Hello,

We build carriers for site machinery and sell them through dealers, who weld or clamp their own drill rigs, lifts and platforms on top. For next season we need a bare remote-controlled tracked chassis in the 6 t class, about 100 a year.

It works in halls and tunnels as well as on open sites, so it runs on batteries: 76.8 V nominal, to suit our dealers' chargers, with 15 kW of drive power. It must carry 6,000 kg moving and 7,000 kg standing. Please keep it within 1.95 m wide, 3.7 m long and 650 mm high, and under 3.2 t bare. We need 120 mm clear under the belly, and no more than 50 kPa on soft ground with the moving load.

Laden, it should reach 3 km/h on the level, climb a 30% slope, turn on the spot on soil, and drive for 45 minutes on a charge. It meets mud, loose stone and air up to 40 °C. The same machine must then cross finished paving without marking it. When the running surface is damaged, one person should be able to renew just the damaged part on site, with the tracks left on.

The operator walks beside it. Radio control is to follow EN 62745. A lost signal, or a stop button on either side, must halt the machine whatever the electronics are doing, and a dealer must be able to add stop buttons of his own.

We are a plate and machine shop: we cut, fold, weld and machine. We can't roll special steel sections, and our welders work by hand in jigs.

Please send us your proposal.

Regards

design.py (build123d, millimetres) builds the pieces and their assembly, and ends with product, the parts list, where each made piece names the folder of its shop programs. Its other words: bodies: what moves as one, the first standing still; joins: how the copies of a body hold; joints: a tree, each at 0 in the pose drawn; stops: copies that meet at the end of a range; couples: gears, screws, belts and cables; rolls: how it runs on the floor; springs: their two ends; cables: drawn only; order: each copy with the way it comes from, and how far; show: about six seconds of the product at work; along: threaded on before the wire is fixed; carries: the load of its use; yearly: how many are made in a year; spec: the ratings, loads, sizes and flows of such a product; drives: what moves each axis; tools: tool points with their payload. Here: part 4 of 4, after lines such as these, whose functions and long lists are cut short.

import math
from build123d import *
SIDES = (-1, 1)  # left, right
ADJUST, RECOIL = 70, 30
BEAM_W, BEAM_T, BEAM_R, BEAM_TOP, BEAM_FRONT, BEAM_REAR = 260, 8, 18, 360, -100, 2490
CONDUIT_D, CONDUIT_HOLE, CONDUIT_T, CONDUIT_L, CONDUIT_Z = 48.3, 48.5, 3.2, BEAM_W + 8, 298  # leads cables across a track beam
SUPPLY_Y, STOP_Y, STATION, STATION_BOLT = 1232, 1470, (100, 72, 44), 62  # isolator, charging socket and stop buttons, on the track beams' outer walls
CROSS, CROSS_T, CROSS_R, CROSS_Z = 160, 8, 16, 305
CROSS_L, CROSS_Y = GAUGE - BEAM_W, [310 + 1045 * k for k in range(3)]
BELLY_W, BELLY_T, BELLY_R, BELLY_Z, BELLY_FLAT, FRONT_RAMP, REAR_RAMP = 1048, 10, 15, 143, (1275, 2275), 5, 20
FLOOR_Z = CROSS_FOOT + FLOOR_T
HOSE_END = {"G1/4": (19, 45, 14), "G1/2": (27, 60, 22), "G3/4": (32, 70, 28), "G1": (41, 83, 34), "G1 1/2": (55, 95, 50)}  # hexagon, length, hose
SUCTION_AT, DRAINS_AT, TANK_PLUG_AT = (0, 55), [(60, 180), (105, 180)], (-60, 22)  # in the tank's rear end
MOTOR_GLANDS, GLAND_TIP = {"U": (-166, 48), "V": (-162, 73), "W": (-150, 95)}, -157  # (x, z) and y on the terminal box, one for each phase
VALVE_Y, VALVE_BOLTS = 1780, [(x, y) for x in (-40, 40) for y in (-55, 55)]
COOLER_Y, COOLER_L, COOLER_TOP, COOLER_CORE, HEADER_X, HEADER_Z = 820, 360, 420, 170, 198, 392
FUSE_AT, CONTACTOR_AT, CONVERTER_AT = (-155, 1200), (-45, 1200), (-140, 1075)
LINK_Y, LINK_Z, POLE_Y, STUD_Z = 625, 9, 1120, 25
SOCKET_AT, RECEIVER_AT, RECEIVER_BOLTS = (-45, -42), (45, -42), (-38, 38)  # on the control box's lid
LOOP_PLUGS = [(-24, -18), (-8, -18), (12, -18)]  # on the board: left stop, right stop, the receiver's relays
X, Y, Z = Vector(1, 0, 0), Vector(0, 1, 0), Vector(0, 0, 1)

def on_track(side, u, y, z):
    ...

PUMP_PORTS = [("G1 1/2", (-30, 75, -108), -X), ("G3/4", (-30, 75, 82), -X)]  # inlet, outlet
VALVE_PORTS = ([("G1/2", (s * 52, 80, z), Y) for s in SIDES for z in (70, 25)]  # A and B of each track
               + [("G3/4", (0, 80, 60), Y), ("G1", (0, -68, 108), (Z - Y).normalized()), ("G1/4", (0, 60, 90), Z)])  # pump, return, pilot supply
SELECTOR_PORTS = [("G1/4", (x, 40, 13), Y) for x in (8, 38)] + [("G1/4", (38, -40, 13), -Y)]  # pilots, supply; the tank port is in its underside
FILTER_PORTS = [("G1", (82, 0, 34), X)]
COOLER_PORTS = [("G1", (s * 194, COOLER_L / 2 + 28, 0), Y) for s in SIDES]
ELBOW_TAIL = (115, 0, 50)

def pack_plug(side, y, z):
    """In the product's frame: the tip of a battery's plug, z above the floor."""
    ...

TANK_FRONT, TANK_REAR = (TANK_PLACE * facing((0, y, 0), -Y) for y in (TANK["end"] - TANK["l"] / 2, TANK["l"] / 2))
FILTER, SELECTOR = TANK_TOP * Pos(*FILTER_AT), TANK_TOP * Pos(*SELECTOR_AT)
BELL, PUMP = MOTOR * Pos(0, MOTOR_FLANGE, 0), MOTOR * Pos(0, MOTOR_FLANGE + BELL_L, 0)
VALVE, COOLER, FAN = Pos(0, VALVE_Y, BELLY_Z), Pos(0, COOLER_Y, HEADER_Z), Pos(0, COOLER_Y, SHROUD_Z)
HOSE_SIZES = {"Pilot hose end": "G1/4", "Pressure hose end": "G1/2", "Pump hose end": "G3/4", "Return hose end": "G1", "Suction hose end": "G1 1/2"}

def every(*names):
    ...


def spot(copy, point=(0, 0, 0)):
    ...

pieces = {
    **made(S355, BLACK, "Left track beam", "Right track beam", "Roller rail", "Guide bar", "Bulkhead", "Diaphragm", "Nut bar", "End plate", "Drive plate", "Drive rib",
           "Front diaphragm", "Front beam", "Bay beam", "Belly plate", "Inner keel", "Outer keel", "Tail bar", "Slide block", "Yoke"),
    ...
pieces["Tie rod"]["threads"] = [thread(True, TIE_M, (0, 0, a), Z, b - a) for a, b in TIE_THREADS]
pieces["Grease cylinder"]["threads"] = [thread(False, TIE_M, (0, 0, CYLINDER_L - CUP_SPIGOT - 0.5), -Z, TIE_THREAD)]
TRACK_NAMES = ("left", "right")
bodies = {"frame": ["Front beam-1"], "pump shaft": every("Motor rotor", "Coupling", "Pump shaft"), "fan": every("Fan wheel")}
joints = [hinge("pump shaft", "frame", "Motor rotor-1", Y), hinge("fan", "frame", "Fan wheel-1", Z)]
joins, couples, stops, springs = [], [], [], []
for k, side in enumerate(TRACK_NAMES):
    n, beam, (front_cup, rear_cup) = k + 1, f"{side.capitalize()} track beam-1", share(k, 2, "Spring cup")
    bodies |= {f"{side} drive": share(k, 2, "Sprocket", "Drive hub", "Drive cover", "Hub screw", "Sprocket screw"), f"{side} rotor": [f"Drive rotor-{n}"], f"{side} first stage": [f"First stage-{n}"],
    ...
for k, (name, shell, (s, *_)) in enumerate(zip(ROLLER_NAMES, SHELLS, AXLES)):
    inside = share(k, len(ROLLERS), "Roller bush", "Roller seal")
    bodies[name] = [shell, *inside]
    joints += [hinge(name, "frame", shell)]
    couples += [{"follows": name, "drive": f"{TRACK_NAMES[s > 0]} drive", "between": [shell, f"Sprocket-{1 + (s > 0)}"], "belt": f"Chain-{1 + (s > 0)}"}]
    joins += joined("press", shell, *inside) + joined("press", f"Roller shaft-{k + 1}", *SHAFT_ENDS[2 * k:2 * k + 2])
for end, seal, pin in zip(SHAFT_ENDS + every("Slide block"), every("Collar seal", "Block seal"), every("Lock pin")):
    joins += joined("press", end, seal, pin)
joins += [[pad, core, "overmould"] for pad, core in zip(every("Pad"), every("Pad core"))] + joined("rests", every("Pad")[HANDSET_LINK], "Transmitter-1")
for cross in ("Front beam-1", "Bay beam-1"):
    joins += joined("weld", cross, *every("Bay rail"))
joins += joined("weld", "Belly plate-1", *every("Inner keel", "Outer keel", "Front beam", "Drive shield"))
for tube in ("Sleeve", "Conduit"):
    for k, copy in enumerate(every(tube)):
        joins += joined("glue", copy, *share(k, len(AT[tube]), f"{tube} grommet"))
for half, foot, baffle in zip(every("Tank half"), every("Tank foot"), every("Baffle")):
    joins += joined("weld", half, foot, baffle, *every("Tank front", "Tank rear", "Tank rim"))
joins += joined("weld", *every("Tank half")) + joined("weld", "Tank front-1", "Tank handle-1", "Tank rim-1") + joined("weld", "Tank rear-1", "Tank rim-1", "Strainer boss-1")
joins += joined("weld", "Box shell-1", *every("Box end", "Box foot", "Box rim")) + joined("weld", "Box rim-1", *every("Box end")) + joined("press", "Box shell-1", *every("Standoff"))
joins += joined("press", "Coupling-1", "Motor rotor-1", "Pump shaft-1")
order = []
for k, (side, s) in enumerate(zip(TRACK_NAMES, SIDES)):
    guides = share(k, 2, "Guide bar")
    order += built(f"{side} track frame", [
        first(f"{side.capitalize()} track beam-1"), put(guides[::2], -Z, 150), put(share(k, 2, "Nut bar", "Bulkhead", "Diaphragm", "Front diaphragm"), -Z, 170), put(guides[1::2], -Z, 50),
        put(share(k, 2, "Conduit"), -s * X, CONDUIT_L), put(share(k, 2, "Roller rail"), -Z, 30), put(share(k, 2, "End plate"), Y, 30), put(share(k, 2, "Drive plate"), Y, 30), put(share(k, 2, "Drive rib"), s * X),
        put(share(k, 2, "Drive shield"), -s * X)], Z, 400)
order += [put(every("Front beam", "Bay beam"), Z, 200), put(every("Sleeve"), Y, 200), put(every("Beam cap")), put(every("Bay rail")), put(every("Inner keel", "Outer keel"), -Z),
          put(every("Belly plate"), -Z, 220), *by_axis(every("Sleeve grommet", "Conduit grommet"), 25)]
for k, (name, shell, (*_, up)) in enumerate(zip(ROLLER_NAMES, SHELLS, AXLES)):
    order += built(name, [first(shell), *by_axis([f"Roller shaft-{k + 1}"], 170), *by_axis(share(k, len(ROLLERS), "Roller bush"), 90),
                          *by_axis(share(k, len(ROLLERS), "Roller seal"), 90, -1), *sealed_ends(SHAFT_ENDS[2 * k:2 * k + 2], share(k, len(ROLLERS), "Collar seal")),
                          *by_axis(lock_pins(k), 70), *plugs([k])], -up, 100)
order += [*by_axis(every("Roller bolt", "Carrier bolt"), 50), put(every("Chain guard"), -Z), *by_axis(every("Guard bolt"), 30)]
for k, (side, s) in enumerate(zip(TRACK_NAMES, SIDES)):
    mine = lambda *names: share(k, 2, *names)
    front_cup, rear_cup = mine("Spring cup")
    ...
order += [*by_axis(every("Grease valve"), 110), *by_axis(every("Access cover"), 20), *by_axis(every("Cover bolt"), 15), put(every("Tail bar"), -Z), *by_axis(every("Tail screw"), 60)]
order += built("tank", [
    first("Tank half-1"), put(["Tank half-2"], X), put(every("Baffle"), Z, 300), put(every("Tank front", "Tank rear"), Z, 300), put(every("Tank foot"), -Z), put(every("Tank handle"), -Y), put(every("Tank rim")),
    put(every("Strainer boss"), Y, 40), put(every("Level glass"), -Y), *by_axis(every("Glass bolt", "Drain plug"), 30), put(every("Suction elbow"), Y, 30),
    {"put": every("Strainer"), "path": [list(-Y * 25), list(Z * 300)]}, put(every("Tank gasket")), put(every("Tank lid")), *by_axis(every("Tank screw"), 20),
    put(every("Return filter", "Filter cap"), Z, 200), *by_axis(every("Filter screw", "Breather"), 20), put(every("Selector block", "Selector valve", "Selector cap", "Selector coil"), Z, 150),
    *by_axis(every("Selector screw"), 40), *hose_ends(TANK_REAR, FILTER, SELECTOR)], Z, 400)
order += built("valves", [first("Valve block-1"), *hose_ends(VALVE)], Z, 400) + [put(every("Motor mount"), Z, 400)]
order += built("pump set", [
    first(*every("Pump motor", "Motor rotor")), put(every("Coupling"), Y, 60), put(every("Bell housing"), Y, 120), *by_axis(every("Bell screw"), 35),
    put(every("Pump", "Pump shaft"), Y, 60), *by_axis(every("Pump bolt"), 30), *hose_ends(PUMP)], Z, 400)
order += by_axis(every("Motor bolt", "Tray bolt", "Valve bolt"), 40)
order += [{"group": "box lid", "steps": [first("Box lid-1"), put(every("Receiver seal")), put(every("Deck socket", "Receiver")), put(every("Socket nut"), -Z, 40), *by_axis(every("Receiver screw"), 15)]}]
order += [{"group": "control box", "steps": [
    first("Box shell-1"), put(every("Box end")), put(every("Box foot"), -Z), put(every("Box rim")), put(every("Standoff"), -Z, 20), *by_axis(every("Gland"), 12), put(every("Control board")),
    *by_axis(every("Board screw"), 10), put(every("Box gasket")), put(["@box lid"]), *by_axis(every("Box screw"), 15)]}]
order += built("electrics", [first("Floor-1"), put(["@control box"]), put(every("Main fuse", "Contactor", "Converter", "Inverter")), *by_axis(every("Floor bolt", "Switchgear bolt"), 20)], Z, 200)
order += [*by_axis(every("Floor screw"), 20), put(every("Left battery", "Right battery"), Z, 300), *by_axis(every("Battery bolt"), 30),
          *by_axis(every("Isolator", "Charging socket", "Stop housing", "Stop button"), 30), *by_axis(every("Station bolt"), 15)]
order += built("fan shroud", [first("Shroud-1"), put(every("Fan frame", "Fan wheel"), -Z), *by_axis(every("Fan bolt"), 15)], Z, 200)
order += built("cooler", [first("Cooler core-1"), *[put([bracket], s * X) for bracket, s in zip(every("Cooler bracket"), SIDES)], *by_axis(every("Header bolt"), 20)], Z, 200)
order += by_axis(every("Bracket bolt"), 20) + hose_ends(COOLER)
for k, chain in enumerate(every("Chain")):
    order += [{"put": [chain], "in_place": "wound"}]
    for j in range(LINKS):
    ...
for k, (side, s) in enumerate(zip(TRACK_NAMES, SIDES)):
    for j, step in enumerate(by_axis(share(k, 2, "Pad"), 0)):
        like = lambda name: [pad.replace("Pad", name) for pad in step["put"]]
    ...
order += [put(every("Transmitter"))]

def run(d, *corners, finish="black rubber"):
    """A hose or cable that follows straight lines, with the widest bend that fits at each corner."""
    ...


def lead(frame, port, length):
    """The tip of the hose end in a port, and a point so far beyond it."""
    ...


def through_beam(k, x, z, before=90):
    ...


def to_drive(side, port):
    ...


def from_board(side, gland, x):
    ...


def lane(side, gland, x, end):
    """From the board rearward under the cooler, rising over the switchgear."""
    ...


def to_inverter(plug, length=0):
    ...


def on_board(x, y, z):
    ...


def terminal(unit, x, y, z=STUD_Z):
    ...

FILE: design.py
def to_station(side, y, x):
    """Along a conduit, from x in the bay to the back of the station."""
    return [(x, y, CONDUIT_Z), on_track(side, BEAM_W / 2, y, CONDUIT_Z)]


def stop_lead(side, turn_y, *way):
    """From its plug on the board out through the rearmost gland, inward at turn_y, along the way, and from its last point through the middle beam."""
    x, _, z = way[-1]
    plug, (_, gland, level_z) = LOOP_PLUGS[side > 0], from_board(side, 4, 0)[0]
    return run(6, on_board(*plug, 14), on_board(*plug, 48), (side * 50, gland, level_z + 30), (side * 95, gland, level_z), *lane(side, 4, 187, turn_y)[1:],
               *way, (x, STOP_Y - 44, z), (x, STOP_Y, z), *to_station(side, STOP_Y, side * 420))


PILOT, WORK, SUPPLY, RETURN, SUCTION = (HOSE_END[size][2] for size in HOSE_SIZES.values())
POWER, CHARGE = 16, 12  # 70 and 35 mm2
STUD, tail = FLOOR_Z + STUD_Z, spot("Suction elbow-1", ELBOW_TAIL)
drain = lambda k: lead(TANK_REAR, ("G1/4", (*DRAINS_AT[k], 0), -Z), 48)
plug_on = lambda side: [(side * 52, VALVE_Y - 140, BELLY_Z + 172), (side * 52, VALVE_Y - 32, BELLY_Z + 172)]

# Oil: tank (36 L to the top of its glass), strainer, pump, valve block (relief 220 bar), the two drives, back through cooler and filter; 114 L/min at most,
#   which runs at 1.7 m/s in the suction hose, 6.7 m/s to the valves and 3.9 m/s back. With both valves centred the unloader sends it straight back.
#   Each drive has lines A and B, whose pressure also opens its brake, a case drain, and a pilot from the speed selector, which vents it into the tank for low range.
#   Hoses and their least bend radii: SAE 100R19, 280 bar, in 1/4 (R50), 1/2 (R90) and 3/4 inch (R120); return 100R17 in 1 inch (R150); suction 100R4 (R255).
# Air: in through the front bay's open top, down past control box and inverter, under the shroud, then up through fan and core and away above the chassis.
#   A deck leaves an opening over the core, with a duct down to it.
# Rails:
#   76.8 V, 230 A rated, 300 A in a laden turn, 370 A at relief pressure: two batteries in series > isolator > 400 A fuse > contactor > inverter > pump motor.
#     The inverter slows the pump to stay under 380 A. No pole is tied to the frame.
#     Each of the motor's three phases, 225 A rated and 360 A at relief pressure, has a 70 mm2 lead of its own.
#     12.3 kWh last 55 minutes or 3.3 km laden at full speed, and about 2 hours empty; a charger of up to 12 kW may stay plugged in at work.
#     One of the fuse's taps feeds the inverter's key input, which precharges it and runs its fan; the board closes the contactor only on the inverter's ready contact.
#   24 V, 12 A: the fuse's other tap > converter > board J1 > fan, receiver and stop loop.
#     Stop loop: deck socket (J10) > left button (J12) > right button (J13) > the receiver's stop relay (J14), which opens on the transmitter's stop or a lost signal.
#     It feeds contactor coil, inverter enable and speed selector, and through the receiver's travel relay, closed only while a key is held, the valve coils.
#     Whatever the program does, an open loop stops the pump and centres the valves, and the brakes close.
#   5 V, 0.1 A: the board's regulator > microcontroller and temperature probe.
# Board outputs and inputs: left valve coils J5, 1.5 A; right valve coils J2, 1.5 A; speed selector J6, 0.8 A; fan J7, 5 A; contactor coil J4, 0.25 A;
#   inverter speed, enable and ready J3; motor temperature probe J8; receiver J9.
cables = [
    run(SUCTION, tail, tail + X * 70, *lead(PUMP, PUMP_PORTS[0], 70)[::-1]),
    run(SUPPLY, *lead(PUMP, PUMP_PORTS[1], 160), *lead(VALVE, VALVE_PORTS[4], 70)[::-1]),
    run(RETURN, *lead(VALVE, VALVE_PORTS[5], 50), (-70, 1485, 435), (-95, 1340, 492), *lead(COOLER, COOLER_PORTS[0], 70)[::-1]),
    run(RETURN, *lead(COOLER, COOLER_PORTS[1], 104), *lead(FILTER, FILTER_PORTS[0], 91)[::-1]),
    run(PILOT, *lead(VALVE, VALVE_PORTS[6], 122), *lead(SELECTOR, SELECTOR_PORTS[2], 65)[::-1]),

    *[run(WORK, *lead(VALVE, VALVE_PORTS[2 * (s > 0) + line], 70), *through_beam(2, s * 47, z), *to_drive(s, line if s > 0 else 1 - line)) for s in SIDES for line, z in enumerate((321, 289))],
    run(PILOT, *lead(SELECTOR, SELECTOR_PORTS[0], 50), *through_beam(2, -78, 321, 60), *to_drive(-1, 3)),
    run(PILOT, *lead(SELECTOR, SELECTOR_PORTS[1], 48), *through_beam(2, 86, 316, 80), *to_drive(1, 3)),
    run(PILOT, *drain(0), *through_beam(2, -76, 291, 60), *to_drive(-1, 2)),
    run(PILOT, *drain(1), *through_beam(2, 68, 334, 95), *to_drive(1, 2)),

    run(POWER, *[pack_plug(s, LINK_Y, LINK_Z) for s in SIDES]),
    run(POWER, pack_plug(-1, POLE_Y, STUD_Z), (-218, POLE_Y, STUD), *to_station(-1, SUPPLY_Y + 9, -218), finish="red rubber"),
    run(POWER, *to_station(-1, SUPPLY_Y - 9, -264)[::-1], terminal("Main fuse", -70, 0), terminal("Main fuse", -45, 0), finish="red rubber"),
    run(POWER, terminal("Main fuse", 45, 0), terminal("Contactor", -45, 0), finish="red rubber"),
    run(POWER, terminal("Contactor", 45, 0), to_inverter("plus"), finish="red rubber"),
    run(POWER, pack_plug(1, POLE_Y, STUD_Z), to_inverter("minus")),
    *[run(POWER, to_inverter(phase), to_inverter(phase, 255), *[spot("Pump motor-1", (x, GLAND_TIP - out, z)) for out in (50, 0)]) for phase, (x, z) in MOTOR_GLANDS.items()],
    run(CHARGE, terminal("Main fuse", 20, 30, 14), terminal("Main fuse", 20, 67, 14), (150, FUSE_AT[1] + 67, FLOOR_Z + 14), *to_station(1, SUPPLY_Y + 9, 260), finish="red rubber"),
    run(CHARGE, to_inverter("charger minus"), to_inverter("charger minus", 60), *to_station(1, SUPPLY_Y - 9, 260)),
    run(5, terminal("Main fuse", -15, -30, 14), terminal("Converter", -30, 30, 14), finish="red rubber"),
    run(5, terminal("Main fuse", 15, -30, 14), terminal("Main fuse", 15, -70, 14), to_inverter("key"), finish="red rubber"),
    run(5, to_inverter("converter minus"), terminal("Converter", 55, 0, 14)),
    run(8, *from_board(1, 0, 255), (255, 700, STUD), (255, 1015, 242), terminal("Converter", 0, -60, 12), terminal("Converter", 0, -30, 12)),
    run(8, *lane(1, 1, 238, 1040), (238, 1115, 321), (238, 1185, 321), *through_beam(1, 42, 321, 90), *plug_on(1)),
    run(8, *from_board(1, 2, 221), (221, 700, STUD), to_inverter("control", 60), to_inverter("control")),
    run(6, *from_board(1, 3, 204), (204, 700, STUD), (190, 995, STUD), (CONTACTOR_AT[0], 995, STUD), terminal("Contactor", 0, -30)),
    stop_lead(1, 1015, (15, 1015, 300), (15, 1140, 334), (62, 1225, 334)),
    run(8, *lane(-1, 3, 218, 1090), *through_beam(1, -62, 315, 90), *plug_on(-1)),
    run(8, *lane(-1, 2, 238, 1110), *through_beam(1, -82, 304, 70), (-92, 1620, 310), (-92, 1945, 310), (-62, 1960, 480), spot("Selector coil-1", (0, 0, 10)) - Y * 13),
    stop_lead(-1, 1045, (-52, 1120, 330)),
    run(8, *from_board(-1, 1, 212), (-212, 510, 364), (-335, 575, 366), (-180, 612, 428), (-184, 860, 428), (-60, 950, 432), (-60, 1022, 432), (-60, 1022, 275), (-60, COOLER_Y + 131, 275)),
    run(9, *from_board(-1, 0, 195), (-195, 465, 364), (-320, 520, 364), (-320, 625, 368), (-150, 625, 364), (32, 625, 350), (150, 625, 360), (280, 625, 410), (265, 1250, 410),
        (255, 1440, 478), spot("Pump motor-1", (-12, -90, 195)), spot("Pump motor-1", (-12, -90, 160))),
    *[run(6, spot(copy, (0, 0, -depth)), on_board(*at, 7)) for copy, depth, at in (("Deck socket-1", 32, SOCKET_AT), ("Receiver-1", 10, RECEIVER_AT))],
    run(5, spot("Receiver-1", (-4, 4, -10)), spot("Receiver-1", (-4, 4, -21)), on_board(*LOOP_PLUGS[2], 25), on_board(*LOOP_PLUGS[2], 14)),
]

product = {
    "name": "Remote-controlled tracked chassis",
    "yearly": 100,
    "pieces": pieces,
    "bodies": bodies,
    "joins": joins,
    "joints": joints,
    "stops": stops,
    "couples": couples,
    "springs": springs,
    "cables": cables,
    # The pump motor's rated 98 N m give 139 bar, and 156 N m give the relief's 220 bar; 40 cm3 x 50 at 87% make 3800 and 6100 N m of them at each sprocket.
    # Laden, a sprocket needs 810 N m to roll, and 5000 N m for the seconds of a turn on the spot on soil. At 2850 rpm, 57 L/min in high range give 311 degrees a second, 3.6 km/h.
    "drives": [*[{"joint": f"{side} drive", "by": [f"Drive case-{k + 1}", f"Drive rotor-{k + 1}"], "rated": 3800, "peak": 6100, "speed": 311, "brake": True} for k, side in enumerate(TRACK_NAMES)],
               {"joint": "pump shaft", "by": ["Pump motor-1", "Motor rotor-1"], "rated": 98, "peak": 160, "speed": 17100},
               {"joint": "fan", "by": ["Fan frame-1", "Fan wheel-1"], "rated": 0.3, "peak": 0.4, "speed": 16800}],
    "rolls": {"along": [0, -1, 0], "wheels": [[f"{side} drive", f"Sprocket-{k + 1}"] for k, side in enumerate(TRACK_NAMES)]},
    "tools": [{"on": "Bay beam-1", "at": [0, CROSS_Y[1], CROSS_Z + CROSS / 2], "payload_kg": 6000}],
    "carries": [{"on": every("Front beam", "Bay beam"), "newtons": 68700}],  # 7000 kg standing
    "order": order,
    "show": [{"move": {"roll": 1200, "pump shaft": 1440, "fan": 1440}, "seconds": 2.5, "steady": True},
             {"move": {"left recoil": RECOIL, "right recoil": RECOIL}, "seconds": 0.5},
             {"move": {"left recoil": 0, "right recoil": 0}, "seconds": 0.5},
             {"move": {"roll": 0, "pump shaft": 2880, "fan": 2880}, "seconds": 2.5, "steady": True}],
    "spec": {"grams": 2450000, "size": [1745, 3275, 560], "volts": 76.8, "watts": 15000},
}
